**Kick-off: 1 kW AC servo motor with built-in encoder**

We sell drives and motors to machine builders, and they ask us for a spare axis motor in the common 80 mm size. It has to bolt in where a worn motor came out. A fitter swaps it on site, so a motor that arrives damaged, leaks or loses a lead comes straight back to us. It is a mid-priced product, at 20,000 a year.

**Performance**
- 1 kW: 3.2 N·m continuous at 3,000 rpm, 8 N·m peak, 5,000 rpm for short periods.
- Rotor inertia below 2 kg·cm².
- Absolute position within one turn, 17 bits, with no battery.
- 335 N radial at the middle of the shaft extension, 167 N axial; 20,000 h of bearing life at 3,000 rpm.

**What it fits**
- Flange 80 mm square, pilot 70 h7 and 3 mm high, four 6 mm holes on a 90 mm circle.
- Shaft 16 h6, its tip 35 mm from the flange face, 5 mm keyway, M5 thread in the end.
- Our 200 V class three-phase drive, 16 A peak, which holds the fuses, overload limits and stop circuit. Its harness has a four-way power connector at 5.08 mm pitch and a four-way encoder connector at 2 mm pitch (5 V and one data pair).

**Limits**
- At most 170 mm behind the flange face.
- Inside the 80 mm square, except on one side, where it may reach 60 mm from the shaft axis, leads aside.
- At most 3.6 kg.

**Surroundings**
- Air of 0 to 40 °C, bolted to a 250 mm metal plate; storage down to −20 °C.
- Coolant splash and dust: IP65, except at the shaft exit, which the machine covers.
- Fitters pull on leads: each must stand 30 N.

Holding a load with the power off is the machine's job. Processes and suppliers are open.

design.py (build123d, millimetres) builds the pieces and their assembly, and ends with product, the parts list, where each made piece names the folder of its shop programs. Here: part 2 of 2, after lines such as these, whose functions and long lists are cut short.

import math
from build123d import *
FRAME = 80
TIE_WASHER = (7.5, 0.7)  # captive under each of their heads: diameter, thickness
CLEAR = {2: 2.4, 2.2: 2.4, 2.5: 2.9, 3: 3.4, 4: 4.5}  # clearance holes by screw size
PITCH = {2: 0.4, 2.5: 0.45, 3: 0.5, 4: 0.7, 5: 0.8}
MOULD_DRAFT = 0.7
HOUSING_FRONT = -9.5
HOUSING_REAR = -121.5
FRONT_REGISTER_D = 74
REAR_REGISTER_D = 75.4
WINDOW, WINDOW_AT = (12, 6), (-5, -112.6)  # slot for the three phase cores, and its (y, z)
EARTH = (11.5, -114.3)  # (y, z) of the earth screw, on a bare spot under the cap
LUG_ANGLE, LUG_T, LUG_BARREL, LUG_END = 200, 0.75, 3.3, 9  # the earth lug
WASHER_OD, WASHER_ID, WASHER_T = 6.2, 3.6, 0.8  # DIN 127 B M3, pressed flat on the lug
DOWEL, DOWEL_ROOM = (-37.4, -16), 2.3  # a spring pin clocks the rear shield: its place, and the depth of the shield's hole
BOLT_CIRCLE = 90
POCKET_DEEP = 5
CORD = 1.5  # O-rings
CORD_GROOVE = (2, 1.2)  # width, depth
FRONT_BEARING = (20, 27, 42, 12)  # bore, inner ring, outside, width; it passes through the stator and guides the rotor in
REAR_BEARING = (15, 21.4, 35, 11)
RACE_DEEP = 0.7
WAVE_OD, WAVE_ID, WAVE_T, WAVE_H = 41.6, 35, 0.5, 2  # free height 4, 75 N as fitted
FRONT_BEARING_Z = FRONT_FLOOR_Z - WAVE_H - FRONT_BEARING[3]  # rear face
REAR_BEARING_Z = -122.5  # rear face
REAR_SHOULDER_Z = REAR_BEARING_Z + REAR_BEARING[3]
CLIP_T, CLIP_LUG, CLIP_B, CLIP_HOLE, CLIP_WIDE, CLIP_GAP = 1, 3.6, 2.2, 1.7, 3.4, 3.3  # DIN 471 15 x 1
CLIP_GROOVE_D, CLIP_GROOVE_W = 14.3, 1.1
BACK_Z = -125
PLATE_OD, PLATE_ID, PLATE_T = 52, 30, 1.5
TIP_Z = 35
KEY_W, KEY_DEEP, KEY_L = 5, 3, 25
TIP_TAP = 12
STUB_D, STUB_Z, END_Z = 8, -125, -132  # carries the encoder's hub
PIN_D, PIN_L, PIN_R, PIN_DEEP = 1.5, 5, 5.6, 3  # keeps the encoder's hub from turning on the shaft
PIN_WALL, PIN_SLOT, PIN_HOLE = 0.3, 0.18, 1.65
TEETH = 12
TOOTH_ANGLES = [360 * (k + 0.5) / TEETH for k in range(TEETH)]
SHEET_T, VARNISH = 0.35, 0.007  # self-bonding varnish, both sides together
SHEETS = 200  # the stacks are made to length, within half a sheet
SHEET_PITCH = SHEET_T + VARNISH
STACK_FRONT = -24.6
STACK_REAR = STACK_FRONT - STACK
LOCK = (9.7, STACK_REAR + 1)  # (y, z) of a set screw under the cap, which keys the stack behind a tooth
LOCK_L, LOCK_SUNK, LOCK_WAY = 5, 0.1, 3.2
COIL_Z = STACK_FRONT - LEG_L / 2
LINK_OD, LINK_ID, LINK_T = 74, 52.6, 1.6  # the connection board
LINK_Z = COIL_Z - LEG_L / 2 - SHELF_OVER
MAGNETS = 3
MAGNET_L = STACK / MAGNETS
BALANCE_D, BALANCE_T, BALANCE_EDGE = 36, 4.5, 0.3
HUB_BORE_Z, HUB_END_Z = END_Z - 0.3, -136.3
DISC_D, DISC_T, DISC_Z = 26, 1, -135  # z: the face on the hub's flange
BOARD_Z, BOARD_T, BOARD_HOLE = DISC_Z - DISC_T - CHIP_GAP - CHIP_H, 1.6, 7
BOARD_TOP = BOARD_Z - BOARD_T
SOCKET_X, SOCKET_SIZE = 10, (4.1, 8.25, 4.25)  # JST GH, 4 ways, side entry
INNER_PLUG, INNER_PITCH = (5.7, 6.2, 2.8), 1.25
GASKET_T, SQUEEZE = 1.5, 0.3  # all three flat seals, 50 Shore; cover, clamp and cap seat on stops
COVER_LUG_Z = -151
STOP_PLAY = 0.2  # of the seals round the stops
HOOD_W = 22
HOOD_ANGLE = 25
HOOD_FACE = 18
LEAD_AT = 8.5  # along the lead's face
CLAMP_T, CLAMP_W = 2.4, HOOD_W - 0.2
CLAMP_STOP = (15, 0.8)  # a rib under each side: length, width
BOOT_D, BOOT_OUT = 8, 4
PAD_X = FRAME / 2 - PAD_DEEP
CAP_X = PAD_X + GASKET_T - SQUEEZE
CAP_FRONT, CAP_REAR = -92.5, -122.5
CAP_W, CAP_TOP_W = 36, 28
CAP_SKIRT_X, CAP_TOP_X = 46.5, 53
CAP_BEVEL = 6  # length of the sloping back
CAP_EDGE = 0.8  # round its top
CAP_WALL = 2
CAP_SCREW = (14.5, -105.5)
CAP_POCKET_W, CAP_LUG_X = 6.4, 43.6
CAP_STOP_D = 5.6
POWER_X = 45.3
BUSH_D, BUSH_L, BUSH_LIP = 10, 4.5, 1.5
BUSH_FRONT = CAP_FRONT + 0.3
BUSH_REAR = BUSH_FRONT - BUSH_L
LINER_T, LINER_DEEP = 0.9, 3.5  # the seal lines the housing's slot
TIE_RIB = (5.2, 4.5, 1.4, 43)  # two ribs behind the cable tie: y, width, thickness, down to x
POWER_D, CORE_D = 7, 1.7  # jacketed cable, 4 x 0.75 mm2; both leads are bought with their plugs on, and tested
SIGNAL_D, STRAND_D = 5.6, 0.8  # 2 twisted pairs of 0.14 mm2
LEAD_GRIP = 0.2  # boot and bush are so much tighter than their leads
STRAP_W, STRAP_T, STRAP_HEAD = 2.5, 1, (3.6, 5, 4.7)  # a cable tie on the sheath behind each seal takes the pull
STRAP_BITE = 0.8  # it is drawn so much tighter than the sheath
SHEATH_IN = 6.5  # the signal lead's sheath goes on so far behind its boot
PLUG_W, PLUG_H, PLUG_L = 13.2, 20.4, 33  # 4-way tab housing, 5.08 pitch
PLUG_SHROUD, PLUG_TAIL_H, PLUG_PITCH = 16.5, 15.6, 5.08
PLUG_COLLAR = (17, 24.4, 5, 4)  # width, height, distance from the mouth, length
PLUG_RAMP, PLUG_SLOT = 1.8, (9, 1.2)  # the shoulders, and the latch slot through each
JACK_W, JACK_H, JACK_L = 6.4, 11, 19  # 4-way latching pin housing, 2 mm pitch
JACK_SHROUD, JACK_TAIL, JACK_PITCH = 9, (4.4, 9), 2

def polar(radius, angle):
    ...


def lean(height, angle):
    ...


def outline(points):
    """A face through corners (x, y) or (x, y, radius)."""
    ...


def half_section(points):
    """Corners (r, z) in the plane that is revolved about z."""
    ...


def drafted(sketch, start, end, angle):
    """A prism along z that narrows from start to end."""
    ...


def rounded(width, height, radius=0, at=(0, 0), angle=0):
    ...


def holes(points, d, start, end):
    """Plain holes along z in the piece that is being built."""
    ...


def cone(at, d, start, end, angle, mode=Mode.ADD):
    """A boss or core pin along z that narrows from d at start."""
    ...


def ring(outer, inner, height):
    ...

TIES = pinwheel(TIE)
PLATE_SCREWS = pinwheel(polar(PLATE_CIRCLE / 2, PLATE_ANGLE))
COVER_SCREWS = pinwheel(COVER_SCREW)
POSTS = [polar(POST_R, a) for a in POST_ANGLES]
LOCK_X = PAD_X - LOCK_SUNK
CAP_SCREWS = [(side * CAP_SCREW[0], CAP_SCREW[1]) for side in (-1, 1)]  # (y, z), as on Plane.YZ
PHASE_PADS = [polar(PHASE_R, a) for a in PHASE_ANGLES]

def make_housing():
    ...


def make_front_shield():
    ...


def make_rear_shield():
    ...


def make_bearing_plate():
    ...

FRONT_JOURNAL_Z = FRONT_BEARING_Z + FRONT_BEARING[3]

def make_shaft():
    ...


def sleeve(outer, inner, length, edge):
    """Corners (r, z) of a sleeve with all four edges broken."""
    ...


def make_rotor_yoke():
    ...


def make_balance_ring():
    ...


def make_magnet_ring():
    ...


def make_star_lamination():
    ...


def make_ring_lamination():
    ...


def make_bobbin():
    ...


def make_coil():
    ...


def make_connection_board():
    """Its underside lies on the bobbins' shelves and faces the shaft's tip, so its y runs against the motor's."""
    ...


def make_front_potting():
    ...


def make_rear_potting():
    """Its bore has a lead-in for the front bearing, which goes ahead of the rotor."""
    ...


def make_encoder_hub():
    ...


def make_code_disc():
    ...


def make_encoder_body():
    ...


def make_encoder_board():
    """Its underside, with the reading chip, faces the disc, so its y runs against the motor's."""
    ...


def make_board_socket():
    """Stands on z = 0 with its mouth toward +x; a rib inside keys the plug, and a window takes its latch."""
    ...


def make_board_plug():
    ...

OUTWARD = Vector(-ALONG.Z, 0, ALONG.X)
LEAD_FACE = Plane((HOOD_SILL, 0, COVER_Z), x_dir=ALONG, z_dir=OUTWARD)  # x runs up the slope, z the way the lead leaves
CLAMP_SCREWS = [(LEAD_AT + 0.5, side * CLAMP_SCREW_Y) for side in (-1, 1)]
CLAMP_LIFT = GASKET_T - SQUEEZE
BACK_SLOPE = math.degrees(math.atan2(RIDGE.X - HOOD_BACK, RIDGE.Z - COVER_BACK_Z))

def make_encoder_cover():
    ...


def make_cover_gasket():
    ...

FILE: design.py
def hood_layer(low, high, *edge):
    """Side view of a layer on the lead's face, whose ends carry on the hood's front and back."""
    front, back = lambda h: lean(h, HOOD_ANGLE), lambda h: HOOD_FACE - lean(h, 90 - HOOD_ANGLE - BACK_SLOPE)
    return half_section([(front(low), low), (back(low), low), (back(high), high, *edge), (front(high), high, *edge)])


def make_lead_clamp():
    low, high = CLAMP_LIFT, CLAMP_LIFT + CLAMP_T
    with BuildPart() as clamp:
        add(drafted(rounded(3 * HOOD_FACE, CLAMP_W), low, high, 1))
        extrude(hood_layer(low, high, 0.6), amount=HOOD_W, both=True, mode=Mode.INTERSECT)
        for side in (-1, 1):
            add(drafted(rounded(*CLAMP_STOP, at=(HOOD_FACE / 2, side * (CLAMP_W - CLAMP_STOP[1]) / 2)), low, 0, 1))
        cone((LEAD_AT, 0), BOOT_D - 0.1, low, high, 4, Mode.SUBTRACT)  # the taper closes the boot on the lead
        holes(CLAMP_SCREWS, CLEAR[2.2], low, high)
    return clamp.part


def make_lead_boot():
    """Its pad lies between the clamp's ribs, and butts on the cover's gasket."""
    with BuildPart() as boot:
        extrude(hood_layer(0, GASKET_T), amount=(CLAMP_W - STOP_PLAY) / 2 - CLAMP_STOP[1], both=True)
        with BuildSketch():
            for x, y in CLAMP_SCREWS:
                SlotCenterPoint((x, 1.5 * y), (x, y), CLEAR[2.2])
        extrude(amount=GASKET_T, mode=Mode.SUBTRACT)
        cone((LEAD_AT, 0), BOOT_D, 0, BOOT_OUT, 1)
        holes([(LEAD_AT, 0)], SIGNAL_D - LEAD_GRIP, 0, BOOT_OUT)
    return boot.part


# ================================================================ power cap, drawn on its seat: x across the motor, y along it, z outward
CAP_L, CAP_MID = CAP_FRONT - CAP_REAR, (CAP_FRONT + CAP_REAR) / 2


def cap_shell(inset, foot):
    """The cap's outside, or with an inset the room in it."""
    skirt, top = CAP_SKIRT_X - inset / 3, CAP_TOP_X - inset
    slope = lean(skirt - foot, 1)
    with BuildPart() as shell:
        for z, width, front, rear in (
            (foot, CAP_W, CAP_FRONT, CAP_REAR),
            (skirt, CAP_W - 2 * slope, CAP_FRONT - slope, CAP_REAR + slope),
            (top, CAP_TOP_W + inset, CAP_FRONT - 2 * slope, CAP_REAR + CAP_BEVEL - inset / 2),
        ):
            with BuildSketch(Plane.XY.offset(z)):
                with Locations((0, (front + rear) / 2)):
                    RectangleRounded(width - 2 * inset, front - rear - 2 * inset, 1)
        loft(ruled=True)
    return shell.part


def cap_pocket(width):
    with BuildSketch() as pocket:
        SlotCenterPoint((CAP_SCREW[0] + 6, CAP_SCREW[1]), CAP_SCREW, width)
    return pocket.sketch


def arch(width):
    """The bush's section, in (x, z): round over the lead, with sides that spread to the seat."""
    with BuildSketch() as section:
        with Locations((0, POWER_X)):
            Circle(width / 2)
        spread = width / 2 + lean(POWER_X - PAD_X, 2)
        add(outline([(-spread, PAD_X), (spread, PAD_X), (width / 2, POWER_X), (-width / 2, POWER_X)]))
        with Locations((0, PAD_X)):
            Rectangle(2 * width, width, align=(Align.CENTER, Align.MAX), mode=Mode.SUBTRACT)
    return section.sketch


def make_power_cap():
    with BuildPart() as cap:
        add(cap_shell(0, CAP_X))
        fillet(cap.edges().group_by(Axis.Z)[-1], CAP_EDGE)
        with BuildPart(mode=Mode.SUBTRACT):  # the hollow
            add(cap_shell(CAP_WALL, CAP_X))
            boss = drafted(cap_pocket(CAP_POCKET_W + 2 * CAP_WALL), CAP_TOP_X, CAP_X, 1)
            across, width, thick, foot = TIE_RIB
            rib = drafted(rounded(width, thick, at=(across, BUSH_REAR - STRAP_HEAD[2] - thick / 2 - 0.1)), CAP_TOP_X - CAP_WALL, foot, MOULD_DRAFT)
            key = drafted(rounded(thick, STRAP_HEAD[2], at=(across, BUSH_REAR - STRAP_HEAD[2] / 2 - 0.5)), CAP_TOP_X - CAP_WALL, POWER_X + STRAP_HEAD[1] / 2, MOULD_DRAFT)
            add([boss, boss.mirror(Plane.YZ), rib, rib.mirror(Plane.YZ), key], mode=Mode.SUBTRACT)
        pocket = drafted(cap_pocket(CAP_POCKET_W + 0.2), CAP_TOP_X, CAP_LUG_X, 1)
        add([pocket, pocket.mirror(Plane.YZ)], mode=Mode.SUBTRACT)
        for at in CAP_SCREWS:
            cone(at, CAP_STOP_D, CAP_X, PAD_X, 2)
        holes(CAP_SCREWS, CLEAR[3], PAD_X, CAP_LUG_X)
        extrude(Plane.XZ.offset(-CAP_FRONT) * arch(BUSH_D - 0.5), amount=CAP_WALL + 0.5, dir=(0, -1, 0), mode=Mode.SUBTRACT)
    return cap.part


def make_cap_seal():
    """The cap's gasket, the slot's liner and the lead's bush in one; the cap's notch squeezes the bush onto the lead."""
    lip = CAP_FRONT - CAP_WALL - 0.3
    notch = cap_pocket(CAP_STOP_D + STOP_PLAY)
    with BuildPart() as seal:
        with BuildSketch(Plane.XY.offset(PAD_X)):
            with Locations((0, CAP_MID + 0.4)):
                RectangleRounded(CAP_W - 0.4, CAP_L - 1.2, 3)
            with Locations((0, BUSH_REAR)):  # room for the cable tie
                RectangleRounded(POWER_D, STRAP_HEAD[2], 1, align=(Align.CENTER, Align.MAX), mode=Mode.SUBTRACT)
            with Locations(Location(EARTH, LUG_ANGLE)):  # and for the earth lug
                Circle(WASHER_OD / 2 + 0.3, mode=Mode.SUBTRACT)
                SlotCenterPoint((LUG_END / 2 + 1, 0), (LUG_END + 2, 0), LUG_BARREL + 0.7, mode=Mode.SUBTRACT)
            add([notch, notch.mirror(Plane.YZ)], mode=Mode.SUBTRACT)
        extrude(amount=GASKET_T)
        with BuildSketch(Plane.XY.offset(PAD_X)):
            with Locations(WINDOW_AT):
                SlotOverall(*WINDOW)
        extrude(amount=-LINER_DEEP)
        with BuildSketch(Plane.XY.offset(PAD_X)):
            with Locations(WINDOW_AT):
                SlotOverall(WINDOW[0] - 2 * LINER_T, WINDOW[1] - 2 * LINER_T)
        extrude(amount=LINER_DEEP, both=True, mode=Mode.SUBTRACT)
        with Locations((TIE_RIB[0], BUSH_REAR, PAD_X)):  # the tie's head lies between this pad and a rib of the cap, so the lead can't twist
            Box(STRAP_W, STRAP_HEAD[2], POWER_X - STRAP_HEAD[1] / 2 - PAD_X, align=(Align.CENTER, Align.MAX, Align.MIN))
        extrude(Plane.XZ.offset(-BUSH_FRONT) * arch(BUSH_D), amount=BUSH_L, dir=(0, -1, 0))
        with Locations((0, lip, PAD_X)):
            Box(BUSH_D + 2 * BUSH_LIP + 1, BUSH_LIP, POWER_X + 2 - PAD_X, align=(Align.CENTER, Align.MAX, Align.MIN))
        with Locations((0, CAP_FRONT, POWER_X)):
            Cylinder((POWER_D - LEAD_GRIP) / 2, 2 * BUSH_L, rotation=(90, 0, 0), mode=Mode.SUBTRACT)
    return seal.part


# ================================================================ bought pieces
def make_power_plug():
    """The mouth lies on z = 0 and opens toward +z."""
    down = (Align.CENTER, Align.CENTER, Align.MAX)
    with BuildPart() as plug:
        Box(PLUG_W, PLUG_H, PLUG_SHROUD, align=down)
        Box(PLUG_W, PLUG_TAIL_H, PLUG_L, align=down)
        with Locations((0, 0, -PLUG_COLLAR[2])):
            Box(*PLUG_COLLAR[:2], PLUG_COLLAR[3], align=down)
        fillet(plug.edges().filter_by(Axis.Z), 0.7)
        for z, height in ((-PLUG_SHROUD, PLUG_H), (-PLUG_SHROUD - PLUG_RAMP, PLUG_TAIL_H)):
            with BuildSketch(Plane.XY.offset(z)):
                RectangleRounded(PLUG_W, height, 0.7)
        loft(ruled=True)
        with GridLocations(0, PLUG_TAIL_H + PLUG_SLOT[1], 1, 2):
            Box(*PLUG_SLOT, PLUG_L, align=down, mode=Mode.SUBTRACT)
        with Locations((0, 0, -PLUG_L + 2)), GridLocations(PLUG_W, 0, 2, 1):
            Box(2, PLUG_TAIL_H - 4.4, 2, align=down, mode=Mode.SUBTRACT)  # notches in the tail's end
        with Locations((0, 0, -PLUG_L + 3.5)), GridLocations(PLUG_PITCH, PLUG_TAIL_H, 2, 2):
            Box(2.2, 1.6, 1.6, align=down, mode=Mode.SUBTRACT)  # windows for the contacts' retainer
        Box(PLUG_W - 2, PLUG_H - 2, PLUG_SHROUD - 2, align=down, mode=Mode.SUBTRACT)
        with Locations((0, PLUG_H / 2 - 1.5, -2)):
            Box(1.2, 1.2, PLUG_SHROUD - 3, align=down)  # key
        with Locations((0, 0, -6)), GridLocations(PLUG_PITCH, PLUG_PITCH, 2, 2):
            Box(0.6, 2.5, PLUG_SHROUD - 7, align=down)  # tabs
        with Locations((0, 0, -PLUG_L + 6)), GridLocations(PLUG_PITCH, PLUG_PITCH, 2, 2):
            Box(3.8, 4, 6, align=down, mode=Mode.SUBTRACT)
    return plug.part


def make_signal_plug():
    down = (Align.CENTER, Align.CENTER, Align.MAX)
    with BuildPart() as plug:
        Box(JACK_W, JACK_H, JACK_SHROUD, align=down)
        Box(*JACK_TAIL, JACK_L, align=down)
        with Locations([(side * (JACK_W / 2 + 0.3), 0, -1) for side in (-1, 1)]):
            Box(1, JACK_H - 4, JACK_SHROUD + 3, align=down)  # latch wings
        with Locations((0, 0, -JACK_L + 0.8)):
            Box(JACK_TAIL[0], JACK_TAIL[1] + 1, 0.8, align=down)  # finger lip
        Box(JACK_W - 2, JACK_H - 2, JACK_SHROUD - 1.5, align=down, mode=Mode.SUBTRACT)
        Box(JACK_W - 3.5, JACK_H, 3, align=down, mode=Mode.SUBTRACT)
        with Locations((0, 0, -3)), GridLocations(0, JACK_PITCH, 1, 4):
            Box(0.6, 0.6, JACK_SHROUD - 4, align=down)  # pins
        with Locations((0, 0, -JACK_L + 4)), GridLocations(0, JACK_PITCH, 1, 4):
            Box(2.4, 1.4, 4, align=down, mode=Mode.SUBTRACT)
    return plug.part


def make_screw(size, length, head_d, head_h, key=0, washer=None):
    """Socket head with a key size, else pan head with a cross recess; z = 0 is the face that bears, under a captive washer if it has one."""
    washer_d, lift = washer or (head_d, 0)
    tip, crown = lift - length, lift + head_h
    with BuildPart() as screw:
        top = [(head_d / 2, crown - size / 10), (head_d / 2 - size / 10, crown)] if key else [(head_d / 2, crown, head_h / 2)]
        under = [(washer_d / 2, 0), (washer_d / 2, lift)] if washer else []
        revolve(half_section([(0, tip), (0.38 * size, tip), (size / 2, tip + 0.12 * size), (size / 2, 0), *under, (head_d / 2, lift), *top, (0, crown)]), Axis.Z)
        with BuildSketch(Plane.XY.offset(crown)):
            if key:
                RegularPolygon(key / 2, 6, major_radius=False)
            else:
                Rectangle(size, size / 4)
                Rectangle(size / 4, size)
        extrude(amount=-0.55 * head_h, mode=Mode.SUBTRACT)
    return screw.part


def make_set_screw(size, length, key):
    with BuildPart() as screw:
        revolve(half_section([(0, -length), (0.38 * size, -length), (size / 2, 0.12 * size - length), (size / 2, 0), (0, 0)]), Axis.Z)
        with BuildSketch():
            RegularPolygon(key / 2, 6, major_radius=False)
        extrude(amount=-0.65 * size, mode=Mode.SUBTRACT)
    return screw.part


def make_lock_washer():
    with BuildPart() as washer:
        add(ring(WASHER_OD, WASHER_ID, WASHER_T))
        with Locations(Location((-WASHER_OD / 2, 0, WASHER_T / 2), (30, 0, 0))):
            Box(WASHER_OD / 2, 0.25, 4 * WASHER_T, mode=Mode.SUBTRACT)
    return washer.part


def make_cable_tie(lead):
    """Closed round a lead that runs along z, with its head toward +x."""
    with BuildPart() as tie:
        with Locations((lead / 2, 0)):
            Box(*STRAP_HEAD, align=(Align.MIN, Align.CENTER, Align.CENTER))
        fillet(tie.edges().filter_by(Axis.X), STRAP_T)
        Cylinder(lead / 2 + STRAP_T, STRAP_W)
        Cylinder(lead / 2, STRAP_W, mode=Mode.SUBTRACT)
    return tie.part


def ball_track(bearing, play=0):
    """The ring that the balls sweep; they hold the two rings together."""
    bore, shoulder, outside, width = bearing
    pitch = (bore + outside) / 4
    return Pos(Z=width / 2) * Solid.make_torus(pitch, pitch - shoulder / 2 + RACE_DEEP + play)


def make_inner_ring(bearing):
    with BuildPart() as race:
        revolve(half_section(sleeve(bearing[1], bearing[0], bearing[3], 0.6)), Axis.Z)
        add(ball_track(bearing, 0.02), mode=Mode.SUBTRACT)
    return race.part


def make_outer_ring(bearing):
    """With its balls and seals."""
    inner, land, outer, width = bearing[1] / 2 + 0.05, 0.43 * bearing[2], bearing[2] / 2, bearing[3]
    with BuildPart() as race:
        revolve(half_section([(inner, 0.3), (land, 0.3), (land, 0), (outer, 0, 0.6), (outer, width, 0.6), (land, width), (land, width - 0.3), (inner, width - 0.3)]), Axis.Z)
        add(ball_track(bearing))
    return race.part


def make_wave_washer():
    wave = (WAVE_H - WAVE_T) / 2
    rim = lambda d: Edge.make_spline([(*polar(d / 2, a), wave + polar(wave, 3 * a)[0]) for a in range(0, 360, 10)], periodic=True)
    with BuildPart() as washer:
        extrude(Face.make_surface_from_curves(rim(WAVE_ID), rim(WAVE_OD)), amount=WAVE_T, dir=(0, 0, 1))
    return washer.part


def make_circlip():
    inner, across = CLIP_GROOVE_D / 2, (CLIP_GAP + CLIP_WIDE) / 2
    with BuildPart() as clip:
        with BuildSketch() as flat:
            with Locations((0, 0.2 * CLIP_B)):
                Circle(inner + 0.8 * CLIP_B)
            with Locations((-across, -0.6 * inner), (across, -0.6 * inner)):
                Rectangle(CLIP_WIDE, inner + CLIP_LUG, align=(Align.CENTER, Align.MAX))
            Circle(inner + CLIP_LUG, mode=Mode.INTERSECT)
            Circle(inner, mode=Mode.SUBTRACT)
            Rectangle(CLIP_GAP, inner + 2 * CLIP_LUG, align=(Align.CENTER, Align.MAX), mode=Mode.SUBTRACT)
            fillet(flat.vertices(), 0.15 * CLIP_B)
            down = math.sqrt((inner + CLIP_LUG - CLIP_HOLE) ** 2 - across**2)
            with Locations((-across, -down), (across, -down)):
                Circle(CLIP_HOLE / 2, mode=Mode.SUBTRACT)
        extrude(amount=CLIP_T)
    return clip.part


def make_o_ring(register):
    with BuildPart() as seal:
        Torus(register / 2 - CORD_GROOVE[1] + CORD / 2, CORD / 2)
    return seal.part


def make_earth_lug():
    with BuildPart() as lug:
        with BuildSketch():
            Circle(5.7 / 2)
            Rectangle(4.8, 0.85 * LUG_BARREL, align=(Align.MIN, Align.CENTER))
            Circle(3.2 / 2, mode=Mode.SUBTRACT)
        extrude(amount=LUG_T)
        with BuildSketch(Plane.YZ.offset(LUG_END)):
            with Locations((0, LUG_BARREL / 2)):
                Circle(LUG_BARREL / 2)
                Circle(CORE_D / 2, mode=Mode.SUBTRACT)
        extrude(amount=-4.8)
    return lug.part


def make_spring_pin():
    up = (Align.CENTER, Align.CENTER, Align.MIN)
    with BuildPart() as pin:
        Cylinder(PIN_D / 2, PIN_L, align=up)
        chamfer(pin.edges().filter_by(GeomType.CIRCLE), PIN_WALL / 2)
        Cylinder(PIN_D / 2 - PIN_WALL, PIN_L, align=up, mode=Mode.SUBTRACT)
        with Locations((-PIN_D / 2, 0)):
            Box(PIN_D, PIN_SLOT, PIN_L, align=up, mode=Mode.SUBTRACT)
    return pin.part


def make_key():
    with BuildPart() as key:
        Box(KEY_L, KEY_W, KEY_W, align=(Align.CENTER, Align.CENTER, Align.MIN))
        chamfer(key.edges(), 0.3)
    return key.part


# ================================================================ assembly
MOTOR = Plane((0, 0, FRAME / 2), x_dir=(0, 1, 0), z_dir=(1, 0, 0)).location
ON_PAD = MOTOR * Plane.YZ.location
ON_HOOD = MOTOR * LEAD_FACE.location
FORWARD, BACKWARD, OFF_PAD = [1, 0, 0], [-1, 0, 0], [0, 1, 0]
OFF_HOOD = [OUTWARD.Z, OUTWARD.X, 0]


def at(z, point=(0, 0), angle=0):
    return MOTOR * Pos(*point, z) * Rot(Z=angle)


def facing_back(z, point=(0, 0)):
    return at(z, point) * Rot(X=180)


def lying(piece, x, y, heading, rise, roll):
    """The place of a plug whose mouth is at x, y and which rests on the floor."""
    place = Pos(x, y) * Rot(Z=heading) * Rot(Y=90 - rise) * Rot(Z=90 + roll)
    return Pos(Z=-(place * piece).bounding_box().min.Z) * place


def spot(place, point, way):
    """A point of a cable and its direction there, given in the coordinates of a place."""
    start = (place * Pos(*point)).position
    return ["frame", [round(v, 2) for v in start], [round(v, 3) for v in ((place * Pos(*point) * Pos(*way)).position - start).normalized()]]


def copies(name, count):
    return [f"{name}-{k + 1}" for k in range(count)]


def one_by_one(names, way, travel):
    return [{"put": [name], "from": way, "travel": travel} for name in names]


def stacked(group, names):
    """Steps that lay pieces or groups on one another, toward the front."""
    return {"group": group, "steps": [{"put": names[:1]}, *one_by_one(names[1:], FORWARD, 2)]}


def in_packs(group, sheets, size=20):
    """Sheets leave the die in packs, and the packs are baked into one stack."""
    packs = [stacked(f"{group} pack {k // size + 1}", sheets[k:k + size]) for k in range(0, len(sheets), size)]
    return [*packs, stacked(group, [f"@{pack['group']}" for pack in packs])]


def with_washer(size, length, grams):
    return {
        "bought": f"socket head screw M{size} x {length}, class 12.9, with captive spring washer", "material": "alloy steel", "finish": "blackened steel", "grams": grams,
        "threads": [{"male": True, "d": size, "pitch": PITCH[size], "from": [0, 0, 0], "to": [0, 0, TIE_WASHER[1] - length]}],
    }


if __name__ == "__main__":
    star, yoke_ring, bobbin, coil = make_star_lamination(), make_ring_lamination(), make_bobbin(), make_coil()
    magnet, balance_ring = make_magnet_ring(), make_balance_ring()
    power_plug, signal_plug = make_power_plug(), make_signal_plug()
    front_screw, rear_screw = make_screw(4, 14, 7, 4, 3, TIE_WASHER), make_screw(4, 12, 7, 4, 3, TIE_WASHER)
    plate_screw, cap_screw, hub_screw = make_screw(3, 6, 5.6, 2.4), make_screw(3, 8, 5.6, 2.4), make_screw(3, 10, 5.5, 3, 2.5)
    board_screw, cover_screw, clamp_screw = make_screw(2, 16, 4, 1.6), make_screw(2.5, 30, 5, 2.1), make_screw(2.2, 9.5, 4.2, 1.8)
    spring_pin = make_spring_pin()
    sheet_places = [at(STACK_REAR + VARNISH / 2 + k * SHEET_PITCH) for k in range(SHEETS)]
    power_place, signal_place = lying(power_plug, 86.5, 32, -58.5, 7, -15), lying(signal_plug, -3.5, 108.5, 42, -20, 0)
    socket_place = facing_back(BOARD_TOP, (SOCKET_X, 0))
    plug_place = socket_place * Pos(1 - SOCKET_SIZE[0] / 2, 0, SOCKET_SIZE[2] / 2)
    lug_place = ON_PAD * Pos(*EARTH, PAD_X) * Rot(Z=LUG_ANGLE)
    power_root, signal_root = at(BUSH_REAR - STRAP_HEAD[2], (POWER_X, 0)), ON_HOOD * Pos(LEAD_AT, 0, -SHEATH_IN)  # where the sheaths begin
    tie_z = STRAP_HEAD[2] / 2
    cord_z = 0.8 + CORD_GROOVE[0] / 2
    assembly = Compound(children=[
        MOTOR * make_housing(),  # Housing-1
        MOTOR * make_front_shield(),  # Front shield-1
        MOTOR * make_rear_shield(),  # Rear shield-1
        at(HOUSING_FRONT - cord_z) * make_o_ring(FRONT_REGISTER_D),  # Front O-ring-1
        at(HOUSING_REAR + cord_z) * make_o_ring(REAR_REGISTER_D),  # Rear O-ring-1
        *[at(-POCKET_DEEP, p) * front_screw for p in TIES],  # Front screw
        *[facing_back(BACK_Z, p) * rear_screw for p in TIES],  # Rear screw
        at(HOUSING_REAR + PIN_DEEP - PIN_L, DOWEL) * spring_pin,  # Shield pin-1
        *[place * star for place in sheet_places],  # Star lamination
        *[place * yoke_ring for place in sheet_places],  # Ring lamination
        ON_PAD * Pos(*LOCK, LOCK_X) * make_set_screw(3, LOCK_L, 1.5),  # Stator screw-1
        *[at(COIL_Z, angle=a) * bobbin for a in TOOTH_ANGLES],  # Bobbin
        *[at(COIL_Z, angle=a) * coil for a in TOOTH_ANGLES],  # Coil
        facing_back(LINK_Z) * make_connection_board(),  # Connection board-1
        MOTOR * make_front_potting(),  # Front potting-1
        MOTOR * make_rear_potting(),  # Rear potting-1
        MOTOR * make_shaft(),  # Shaft-1
        at(STACK_REAR) * make_rotor_yoke(),  # Rotor yoke-1
        *[at(STACK_FRONT - (k + 1) * MAGNET_L) * magnet for k in range(MAGNETS)],  # Magnet ring
        *[at(z) * balance_ring for z in (STACK_FRONT, STACK_REAR - BALANCE_T)],  # Balance ring
        at(FRONT_BEARING_Z) * make_inner_ring(FRONT_BEARING),  # Front inner ring-1
        at(FRONT_BEARING_Z) * make_outer_ring(FRONT_BEARING),  # Front outer ring-1
        at(REAR_BEARING_Z) * make_inner_ring(REAR_BEARING),  # Rear inner ring-1
        at(REAR_BEARING_Z) * make_outer_ring(REAR_BEARING),  # Rear outer ring-1
        at(FRONT_JOURNAL_Z) * make_wave_washer(),  # Wave washer-1
        at(REAR_BEARING_Z - CLIP_T) * make_circlip(),  # Circlip-1
        at(REAR_SHOULDER_Z) * make_bearing_plate(),  # Bearing plate-1
        *[at(REAR_SHOULDER_Z + PLATE_T, p) * plate_screw for p in PLATE_SCREWS],  # Plate screw
        lug_place * make_earth_lug(),  # Earth lug-1
        lug_place * Pos(Z=LUG_T) * make_lock_washer(),  # Earth washer-1
        lug_place * Pos(Z=LUG_T + WASHER_T) * plate_screw,  # Earth screw-1
        MOTOR * make_encoder_body(),  # Encoder body-1
        facing_back(STUB_Z + PIN_DEEP, (0, PIN_R)) * spring_pin,  # Spring pin-1
        MOTOR * make_encoder_hub(),  # Encoder hub-1
        facing_back(DISC_Z) * make_code_disc(),  # Code disc-1
        facing_back(HUB_END_Z) * hub_screw,  # Hub screw-1
        facing_back(BOARD_Z) * make_encoder_board(),  # Encoder board-1
        *[facing_back(BOARD_TOP, p) * board_screw for p in POSTS],  # Board screw
        socket_place * make_board_socket(),  # Board socket-1
        plug_place * make_board_plug(),  # Board plug-1
        at(BACK_Z - GASKET_T) * make_cover_gasket(),  # Cover gasket-1
        MOTOR * make_encoder_cover(),  # Encoder cover-1
        *[facing_back(COVER_LUG_Z, p) * cover_screw for p in COVER_SCREWS],  # Cover screw
        ON_HOOD * make_lead_boot(),  # Lead boot-1
        ON_HOOD * Pos(LEAD_AT, 0, -tie_z) * Rot(Z=180) * make_cable_tie(SIGNAL_D - STRAP_BITE),  # Signal tie-1
        ON_HOOD * make_lead_clamp(),  # Lead clamp-1
        *[ON_HOOD * Pos(*p, CLAMP_LIFT + CLAMP_T) * clamp_screw for p in CLAMP_SCREWS],  # Clamp screw
        ON_PAD * make_cap_seal(),  # Cap seal-1
        power_root * Pos(Z=tie_z) * Rot(Z=90) * make_cable_tie(POWER_D - STRAP_BITE),  # Power tie-1
        ON_PAD * make_power_cap(),  # Power cap-1
        *[ON_PAD * Pos(*p, CAP_LUG_X) * cap_screw for p in CAP_SCREWS],  # Cap screw
        power_place * power_plug,  # Power plug-1
        signal_place * signal_plug,  # Signal plug-1
        Pos(-194, 36) * Rot(Z=90) * make_key(),  # Key-1
    ])

    stars, rings, bobbins, coils = copies("Star lamination", SHEETS), copies("Ring lamination", SHEETS), copies("Bobbin", TEETH), copies("Coil", TEETH)
    magnets = copies("Magnet ring", MAGNETS)
    seats = [SHEETS * k // 4 for k in (1, 2, 3)]

    locked = {
        "Housing-1": [*copies("Front screw", 4), *copies("Rear screw", 4), *copies("Cap screw", 2), "Stator screw-1"],
        "Rear shield-1": [*copies("Plate screw", 4), *copies("Board screw", 3), *copies("Cover screw", 4)],
        "Shaft-1": ["Hub screw-1"],
    }
    floor = Location()

    power_end, signal_end = Pos(46, 84.5, 8.2) * Rot(Y=95), Pos(-39, 81.5, 18) * Rot(Z=18) * Rot(Y=104)
    power_out, signal_out = at(BUSH_FRONT + 0.7, (POWER_X, 0)), ON_HOOD * Pos(LEAD_AT, 0, BOOT_OUT)
    up = (0, 0, 1)
    power_neck, power_tip = spot(floor, (22, 85.8, 12.3), (1, 0.06, -0.2)), spot(floor, (35, 85.8, 9.7), (1, -0.05, -0.18))
    signal_neck, signal_tip = spot(floor, (-66, 74, 24.5), (1, 0.24, -0.22)), spot(floor, (-51, 78, 21), (1, 0.28, -0.23))
    sheath = lambda d, *through: {"d": d, "finish": "black rubber", "through": list(through)}
    cables = [
        sheath(POWER_D, spot(power_root, (0, 0, 0), up), spot(power_out, (0, 0, 0), up), spot(floor, (-70, 49.4, 35.5), (1, 0.36, -0.28)),
               spot(floor, (-27, 69.3, 24.5), (1, 0.56, -0.32)), spot(floor, (1.5, 82.8, 16), (1, 0.26, -0.22)), power_neck),
        sheath(POWER_D + 1, power_neck, power_tip),
        sheath(POWER_D - 1, power_tip, spot(power_end, (0, 0, 0), up)),
        sheath(SIGNAL_D, spot(signal_root, (0, 0, 0), up), spot(signal_out, (0, 0, 0), up), spot(signal_out, (0.8, 0, 17), up), spot(floor, (-104, 66, 34), (1, 0.3, -0.27)), signal_neck),
        sheath(SIGNAL_D + 1.4, signal_neck, signal_tip),
        sheath(SIGNAL_D - 1, signal_tip, spot(signal_end, (0, 0, 0), up)),
    ]
    wire = lambda d, colour, *through: {"d": d, "finish": f"{colour} plastic", "through": list(through)}
    lay, inward = 0.55 * CORE_D, (-1, 0, 0)
    (slot_y, slot_z), pad_z = WINDOW_AT, LINK_Z - LINK_T
    earth_loop = [  # place and heading: over the phase cores and back along the cap's rear wall, so that a pull reaches the earth core last
        ((45.5, 1.6, -107.7), (0.8, -0.1, -1)), ((49.8, -2.3, -112.6), (0.1, -1, -0.9)), ((47.6, -4.8, -117.3), (-1, 0, -0.9)), ((42.8, -1.4, -119.3), (-0.6, 1, 0.2)),
    ]
    round_to = lambda r, angle: spot(MOTOR, (*polar(r, angle), slot_z), (*polar(1, angle - 90), 0))
    power_cores = [  # colour, way in the plug, place in the sheath under the cap, y in the slot, way on behind the resin, pad
        ("red", (-1, -1), (1, -1), slot_y, [round_to(31.2, -21)], PHASE_PADS[0]),
        ("white", (1, 1), (-1, -1), slot_y - 2.8, [round_to(33.6, -28), round_to(33, -51)], PHASE_PADS[1]),
        ("black", (-1, 1), (1, 1), slot_y + 2.8, [], PHASE_PADS[2]),
        ("green", (1, -1), (-1, 1), None, [spot(MOTOR, *point) for point in earth_loop], None),
    ]
    for colour, (a, b), (u, v), across, way_on, pad in power_cores:
        way_in = [spot(power_place, (a * PLUG_PITCH / 2, b * PLUG_PITCH / 2, z - PLUG_L), up) for z in (-0.5, 5.5)]
        cables.append(wire(CORE_D, colour, spot(power_end, (-b * lay, a * lay, 0), up), *way_in))
        start = spot(power_root, (u * lay, v * lay, 0), (0, 0, -1))
        if pad:
            x, spread = POWER_X + u * lay, across - v * lay
            down = [spot(MOTOR, (x, v * lay + spread / 2, pad_z), (0, spread / 9, -1)), *[spot(MOTOR, (r, across, slot_z), inward) for r in (x + slot_z - pad_z, PAD_X - LINER_DEEP)]]
            cables.append(wire(CORE_D, colour, start, *down, *way_on, spot(MOTOR, (*pad, pad_z), up)))
        else:
            cables.append(wire(CORE_D, colour, start, *way_on, spot(lug_place, (LUG_END, 0, LUG_BARREL / 2), inward)))
    slack = [  # x, z and heading of a loop behind the encoder board, which lets the cover come 60 mm off
        (17.8, -145.3, 0, -1), (14.5, -148.2, -1, 0), (-6, -145, -1, 0), (-9.2, -148.2, 0, -1), (-6, -151.3, 1, 0), (15, -150.8, 1, 0.1), (20.8, -144.5, 0, 1), (20.8, -141, 0, 1),
    ]
    for k, colour in enumerate(("white", "black", "light blue", "violet")):
        way_in = [spot(signal_place, (0, (1.5 - k) * JACK_PITCH, z - JACK_L), up) for z in (0, 3.5)]
        cables.append(wire(STRAND_D, colour, spot(signal_end, ((k - 1.5) * STRAND_D, 0, 0), up), *way_in))
        way_out = spot(plug_place, (INNER_PLUG[0] - 1, (k - 1.5) * INNER_PITCH, 0), (1, 0, 0))
        loop = [spot(MOTOR, (x, (1.5 - k) * INNER_PITCH, z), (dx, 0, dz)) for x, z, dx, dz in slack]
        cables.append(wire(STRAND_D, colour, way_out, *loop, spot(signal_root, (0, (1.5 - k) * STRAND_D, 0), up)))

    black, rubber = {"material": "PBT-GF30 V0", "finish": "black plastic"}, {"material": "rubber NBR", "finish": "black rubber"}
    tie = {"bought": "cable tie 2.5 x 100, heat-stabilised nylon, 120 C, 80 N", "material": "pa66", "finish": "natural white nylon", "grams": 0.1, "flexible": True}
    pin = {"bought": "slotted spring pin ISO 8752 1.5 x 5, heavy duty", "material": "spring steel", "finish": "oiled spring steel", "grams": 0.04, "flexible": True}
    front_bearing = "sealed ball bearing 6004, 20 x 42 x 12"  # its seals are all that shuts the gap round the shaft
    rear_bearing = "sealed ball bearing 6202 C3, 15 x 35 x 11"  # C3 leaves it clearance on its tight, warm seat
    product = {
        "name": "AC servo motor, 1 kW, 80 mm flange, with absolute encoder",
        "yearly": 20000,
        "pieces": {
            "Housing": {"folder": "housing", "material": "aluminium 6063-T6", "finish": "aluminium"},
            "Front shield": {"folder": "front_shield", "material": "aluminium A380", "finish": "aluminium"},
            "Rear shield": {"folder": "rear_shield", "material": "aluminium A380", "finish": "aluminium"},
            "Bearing plate": {"folder": "bearing_plate", "material": "spring steel", "finish": "blackened steel"},
            "Shaft": {"folder": "shaft", "material": "alloy steel 42CrMo4", "finish": "steel",
                      "threads": [{"male": False, "d": 5, "pitch": PITCH[5], "from": [0, 0, TIP_Z], "to": [0, 0, TIP_Z - TIP_TAP]}]},
            "Rotor yoke": {"folder": "rotor_yoke", "material": "steel C45", "finish": "steel"},
            "Balance ring": {"folder": "balance_ring", "material": "aluminium 6061-T6", "finish": "aluminium"},
            "Star lamination": {"folder": "star_lamination", "material": "electrical steel M270-35A", "finish": "steel"},
            "Ring lamination": {"folder": "ring_lamination", "material": "electrical steel M270-35A", "finish": "steel"},
            "Bobbin": {"folder": "bobbin", "material": "PBT-GF30 V0", "finish": "white plastic"},
            "Coil": {"folder": "coil", "material": "copper", "finish": "copper", "flexible": True},  # the wire is enamelled, class H
            "Connection board": {"folder": "connection_board", "material": "FR4", "finish": "green"},
            "Encoder hub": {"folder": "encoder_hub", "material": "stainless steel 430", "finish": "stainless steel"},  # ferritic: it grows like the glass that is glued on it
            "Encoder body": {"folder": "encoder_body", "material": "PPS-GF40", "finish": "black plastic"},
            "Encoder board": {"folder": "encoder_board", "material": "FR4", "finish": "green"},
            "Encoder cover": {"folder": "encoder_cover", **black},
            "Lead clamp": {"folder": "lead_clamp", **black},
            "Power cap": {"folder": "power_cap", **black},
            "Cover gasket": {"folder": "cover_gasket", **rubber},
            "Lead boot": {"folder": "lead_boot", **rubber},
            "Cap seal": {"folder": "cap_seal", **rubber},
            "Magnet ring": {"bought": "sintered NdFeB ring N42SH 41.2 x 34 x 23.8, radially oriented, supplied unmagnetised", "material": "neodymium magnet", "finish": "nickel", "grams": 76},
            "Front potting": {"bought": "epoxy potting resin, class F", "material": "epoxy resin", "finish": "#3b3633 plastic", "grams": 15},
            "Rear potting": {"bought": "epoxy potting resin, class F, rear end", "material": "epoxy resin", "finish": "#3b3633 plastic", "grams": 22},
            "Front inner ring": {"bought": front_bearing, "material": "steel", "finish": "steel", "grams": 22},
            "Front outer ring": {"bought": front_bearing, "material": "steel", "finish": "steel", "grams": 47},
            "Rear inner ring": {"bought": rear_bearing, "material": "steel", "finish": "steel", "grams": 14},
            "Rear outer ring": {"bought": rear_bearing, "material": "steel", "finish": "steel", "grams": 31},
            "Wave washer": {"bought": "wave spring washer for bearing 6004, 41.6 x 35 x 0.5, 75 N", "material": "spring steel", "finish": "bright steel", "grams": 1.6, "flexible": True},
            "Circlip": {"bought": "shaft circlip DIN 471 15 x 1, groove 14.3 x 1.1", "material": "spring steel", "finish": "blackened spring steel", "grams": 0.7, "flexible": True},
            "Front O-ring": {"bought": "O-ring 70 x 1.5, NBR 70", "grams": 0.5, **rubber},  # both are drawn as they sit, stretched onto their grooves' floors
            "Rear O-ring": {"bought": "O-ring 72 x 1.5, NBR 70", "grams": 0.5, **rubber},
            "Front screw": with_washer(4, 14, 2.4),
            "Rear screw": with_washer(4, 12, 2.2),
            "Plate screw": {"bought": "ISO7045 M3x6"},
            "Earth screw": {"bought": "ISO7045 M3x6"},
            "Earth washer": {"bought": "spring lock washer M3, DIN 127 B, 3.1 x 6.2 x 0.8", "material": "zinc steel", "finish": "zinc steel", "grams": 0.11},
            "Stator screw": {"bought": "ISO4026 M3x5"},
            "Hub screw": {"bought": "ISO4762 M3x10"},
            "Spring pin": pin,
            "Shield pin": pin,
            "Board screw": {"bought": "ISO7045 M2x16"},
            "Cover screw": {"bought": "ISO7045 M2.5x30", "finish": "blackened steel"},
            "Clamp screw": {"bought": "TAPPING 2.2x9.5", "finish": "blackened steel"},
            "Cap screw": {"bought": "ISO7045 M3x8", "finish": "blackened steel"},
            "Earth lug": {"bought": "bare crimp ring terminal M3, 0.5-1.5 mm2", "material": "copper, tinned", "finish": "tin", "grams": 0.4},
            "Code disc": {"bought": "reflective glass code disc 26 x 14 x 1, absolute and 256-line tracks", "material": "glass", "finish": "chrome", "grams": 0.9},
            "Board socket": {"bought": "board socket JST GH 4 ways, side entry", "material": "PA6", "finish": "white plastic", "grams": 0.2},
            "Board plug": {"bought": "crimp plug JST GH 4 ways", "material": "PBT", "finish": "white plastic", "grams": 0.1},
            "Power plug": {"bought": "power plug, tab housing 4 ways, 5.08 pitch, 600 V 15 A, with ETFE cores", "material": "PBT", "finish": "black plastic", "grams": 7},
            "Signal plug": {"bought": "signal plug, latching pin housing 4 ways, 2 mm pitch, with ETFE cores", "material": "PA6", "finish": "black plastic", "grams": 1.3},
            "Power tie": tie,
            "Signal tie": tie,
            "Key": {"bought": "square-ended parallel key DIN6885 B 5 x 5 x 25, steel C45", "material": "steel C45", "finish": "bright steel", "grams": 4.9},
        },
        "bodies": {
            "frame": ["Housing-1"],
            "rotor": ["Shaft-1", "Rotor yoke-1", *magnets, *copies("Balance ring", 2), "Front inner ring-1", "Rear inner ring-1", "Circlip-1",
                      "Spring pin-1", "Encoder hub-1", "Code disc-1", "Hub screw-1"],
        },
        "joins": [
            *[[a, b, "glue"] for sheets in (stars, rings) for a, b in zip(sheets, sheets[1:])],  # self-bonding varnish
            *[[stars[k], rings[k], "press"] for k in seats],  # the ring is warmed to 180 C, and drops over the star, which stands on an arbor
            *[[rings[k], "Housing-1", "press"] for k in seats],  # the housing is shrunk on at 150 C
            *[[a, resin, "glue"] for a in coils for resin in ("Front potting-1", "Rear potting-1")],
            *[[a, "Connection board-1", "solder"] for a in coils],
            *[[a, resin, "glue"] for a in bobbins for resin in ("Front potting-1", "Rear potting-1")],
            ["Connection board-1", "Rear potting-1", "glue"],
            *[[resin, "Housing-1", "glue"] for resin in ("Front potting-1", "Rear potting-1")],
            *[[a, "Shaft-1", "press"] for a in ("Rotor yoke-1", "Balance ring-1", "Balance ring-2")],  # shrunk on at 250 C, the aluminium rings at 200 C
            *[[a, "Shaft-1", "press"] for a in ("Front inner ring-1", "Rear inner ring-1", "Spring pin-1")],
            *[[a, "Rotor yoke-1", "glue"] for a in (*magnets, *copies("Balance ring", 2))],  # two-part silicone, cured at room temperature; 0.12 MPa of shear at 8 N m
            ["Shield pin-1", "Housing-1", "press"],
            ["Circlip-1", "Shaft-1", "snap"],
            *[[screw, tapped_in, "glue"] for tapped_in, screws in locked.items() for screw in screws],  # removable thread locker, which also seals the through holes
            ["Code disc-1", "Encoder hub-1", "glue"],
            ["Board socket-1", "Encoder board-1", "solder"],
            ["Board plug-1", "Board socket-1", "snap"],
        ],
        "joints": [{"name": "shaft", "type": "hinge", "on": "frame", "moves": "rotor", "at": [0, 0, FRAME / 2], "axis": FORWARD}],
        "drives": [{"joint": "shaft", "by": ["Coil-1", "Magnet ring-2"], "rated": 3.2, "peak": 8, "speed": 18000, "brake": False}],  # all twelve coils drive all three rings; 3,000 rpm rated, 5,000 briefly
        # Supplies, all from the outside drive, which also holds the fuses, the current and overload limits and the stop circuit (safe torque off):
        #   200 V three-phase, 6.1 A rated, 16 A peak: power plug, red U, white V, black W, connection board, twelve coils in star.
        #   Earth: power plug, green core, lug on the housing, under the cap.
        #   5 V, 0.1 A: signal plug, white and black, board plug, encoder board.
        #   RS-485 position data: line driver on the encoder board, light blue and violet, signal plug.
        "cables": cables,
        "order": [
            *in_packs("star", stars),
            *in_packs("yoke", rings),
            *[{"group": f"winding {k + 1}", "steps": [{"put": [b]}, {"put": [c], "in_place": "wound"}]} for k, (b, c) in enumerate(zip(bobbins, coils))],
            {"group": "stator", "steps": [
                {"put": ["@star"]},
                *[{"put": [f"@winding {k + 1}"], "from": [0, *polar(1, a)], "travel": 20} for k, a in enumerate(TOOTH_ANGLES)],
                {"put": ["@yoke"], "from": FORWARD, "travel": 90},
                {"put": ["Connection board-1"], "from": BACKWARD, "travel": 10},
            ]},
            {"group": "rear end", "steps": [
                {"put": ["Rear shield-1"]},
                {"put": ["Rear inner ring-1", "Rear outer ring-1"], "from": FORWARD, "travel": 20},
                {"put": ["Bearing plate-1"], "from": FORWARD, "travel": 10},
                {"put": copies("Plate screw", 4), "from": FORWARD, "travel": 15},
                {"put": ["Rear O-ring-1"], "from": FORWARD, "travel": 20},
            ]},
            {"group": "rotor", "steps": [
                {"put": ["Shaft-1"]},
                {"put": ["Spring pin-1"], "from": BACKWARD, "travel": 15},
                *one_by_one(["Balance ring-1", "Rotor yoke-1", *magnets, "Balance ring-2"], BACKWARD, 115),
                # Once the glue has cured, the rotor is balanced, and one pulse magnetises all three rings with ten poles, in a fixture that takes it by the keyway.
                {"put": ["Front inner ring-1", "Front outer ring-1"], "from": FORWARD, "travel": 60},
                {"put": ["@rear end"], "from": BACKWARD, "travel": 35},
                {"put": ["Circlip-1"], "from": BACKWARD, "travel": 15},
            ]},
            {"group": "front end", "steps": [
                {"put": ["Front shield-1"]},
                {"put": ["Front O-ring-1"], "from": BACKWARD, "travel": 15},
                {"put": ["Wave washer-1"], "from": BACKWARD, "travel": 25},
            ]},
            {"group": "disc", "steps": [{"put": ["Encoder hub-1"]}, {"put": ["Code disc-1"], "from": BACKWARD, "travel": 10}]},
            {"group": "board", "steps": [{"put": ["Encoder board-1"]}, {"put": ["Board socket-1"], "from": BACKWARD, "travel": 10}]},
            {"group": "cover", "steps": [
                {"put": ["Encoder cover-1"]},
                *one_by_one(["Lead boot-1", "Lead clamp-1"], OFF_HOOD, 10),
                {"put": ["Signal tie-1"], "in_place": "tied"},
                {"put": copies("Clamp screw", 2), "from": OFF_HOOD, "travel": 15},
            ]},
            {"put": ["Housing-1"]},
            {"put": ["@stator"], "from": BACKWARD, "travel": 110},
            {"put": ["Shield pin-1"], "from": BACKWARD, "travel": 15},
            # The power lead is drawn through its seal and soldered in through the open rear end; the screws shut their holes before the resin is poured.
            *one_by_one(["Stator screw-1", "Cap seal-1", "Earth lug-1", "Earth washer-1", "Earth screw-1"], OFF_PAD, 20),
            {"put": ["Power tie-1"], "in_place": "tied"},
            {"put": ["Power cap-1"], "from": OFF_PAD, "travel": 20},
            {"put": copies("Cap screw", 2), "from": OFF_PAD, "travel": 25},
            {"put": ["Front potting-1"], "in_place": "poured"},
            {"put": ["Rear potting-1"], "in_place": "poured"},
            {"put": ["@front end"], "from": FORWARD, "travel": 20},
            {"put": copies("Front screw", 4), "from": FORWARD, "travel": 25},
            {"put": ["@rotor"], "from": BACKWARD, "travel": 165},
            {"put": copies("Rear screw", 4), "from": BACKWARD, "travel": 25},
            *one_by_one(["Encoder body-1", "@disc", "Hub screw-1", "@board"], BACKWARD, 25),
            {"put": copies("Board screw", 3), "from": BACKWARD, "travel": 25},
            # The encoder is calibrated on the running motor, and stores its zero against the poles.
            {"put": ["Cover gasket-1"], "from": BACKWARD, "travel": 30},
            {"put": ["Board plug-1"], "from": OFF_PAD, "travel": 45},
            {"put": ["@cover"], "from": BACKWARD, "travel": 30},
            {"put": copies("Cover screw", 4), "from": BACKWARD, "travel": 40},
            {"put": ["Power plug-1", "Signal plug-1", "Key-1"], "from": [0, 0, 1], "travel": 5},
        ],
        "beside": ["Key-1"],  # supplied loose
        "tools": [{"on": "Shaft-1", "at": [TIP_Z / 2, 0, FRAME / 2], "payload_kg": 34}],
        "show": [
            {"move": {"shaft": 90}, "seconds": 0.8}, {"move": {"shaft": -90}, "seconds": 1},
            {"move": {"shaft": 1080}, "seconds": 3, "steady": True}, {"move": {"shaft": 720}, "seconds": 1.2},
        ],
        "spec": {
            "grams": 3250, "volts": 200, "watts": 1000,
            "mates": [["Front shield-1", f"PCD {BOLT_CIRCLE}"], ["Shaft-1", "M5"]],
            "loads": [
                {"joint": "shaft", "newton_metres": 8},
                {"on": "Shaft-1", "newtons": 335, "way": [0, 0, -1], "at": [TIP_Z / 2, 0, FRAME / 2]},
                {"on": "Shaft-1", "newtons": 167.5, "way": BACKWARD, "at": [TIP_Z, 0, FRAME / 2]},
            ],
        },
    }
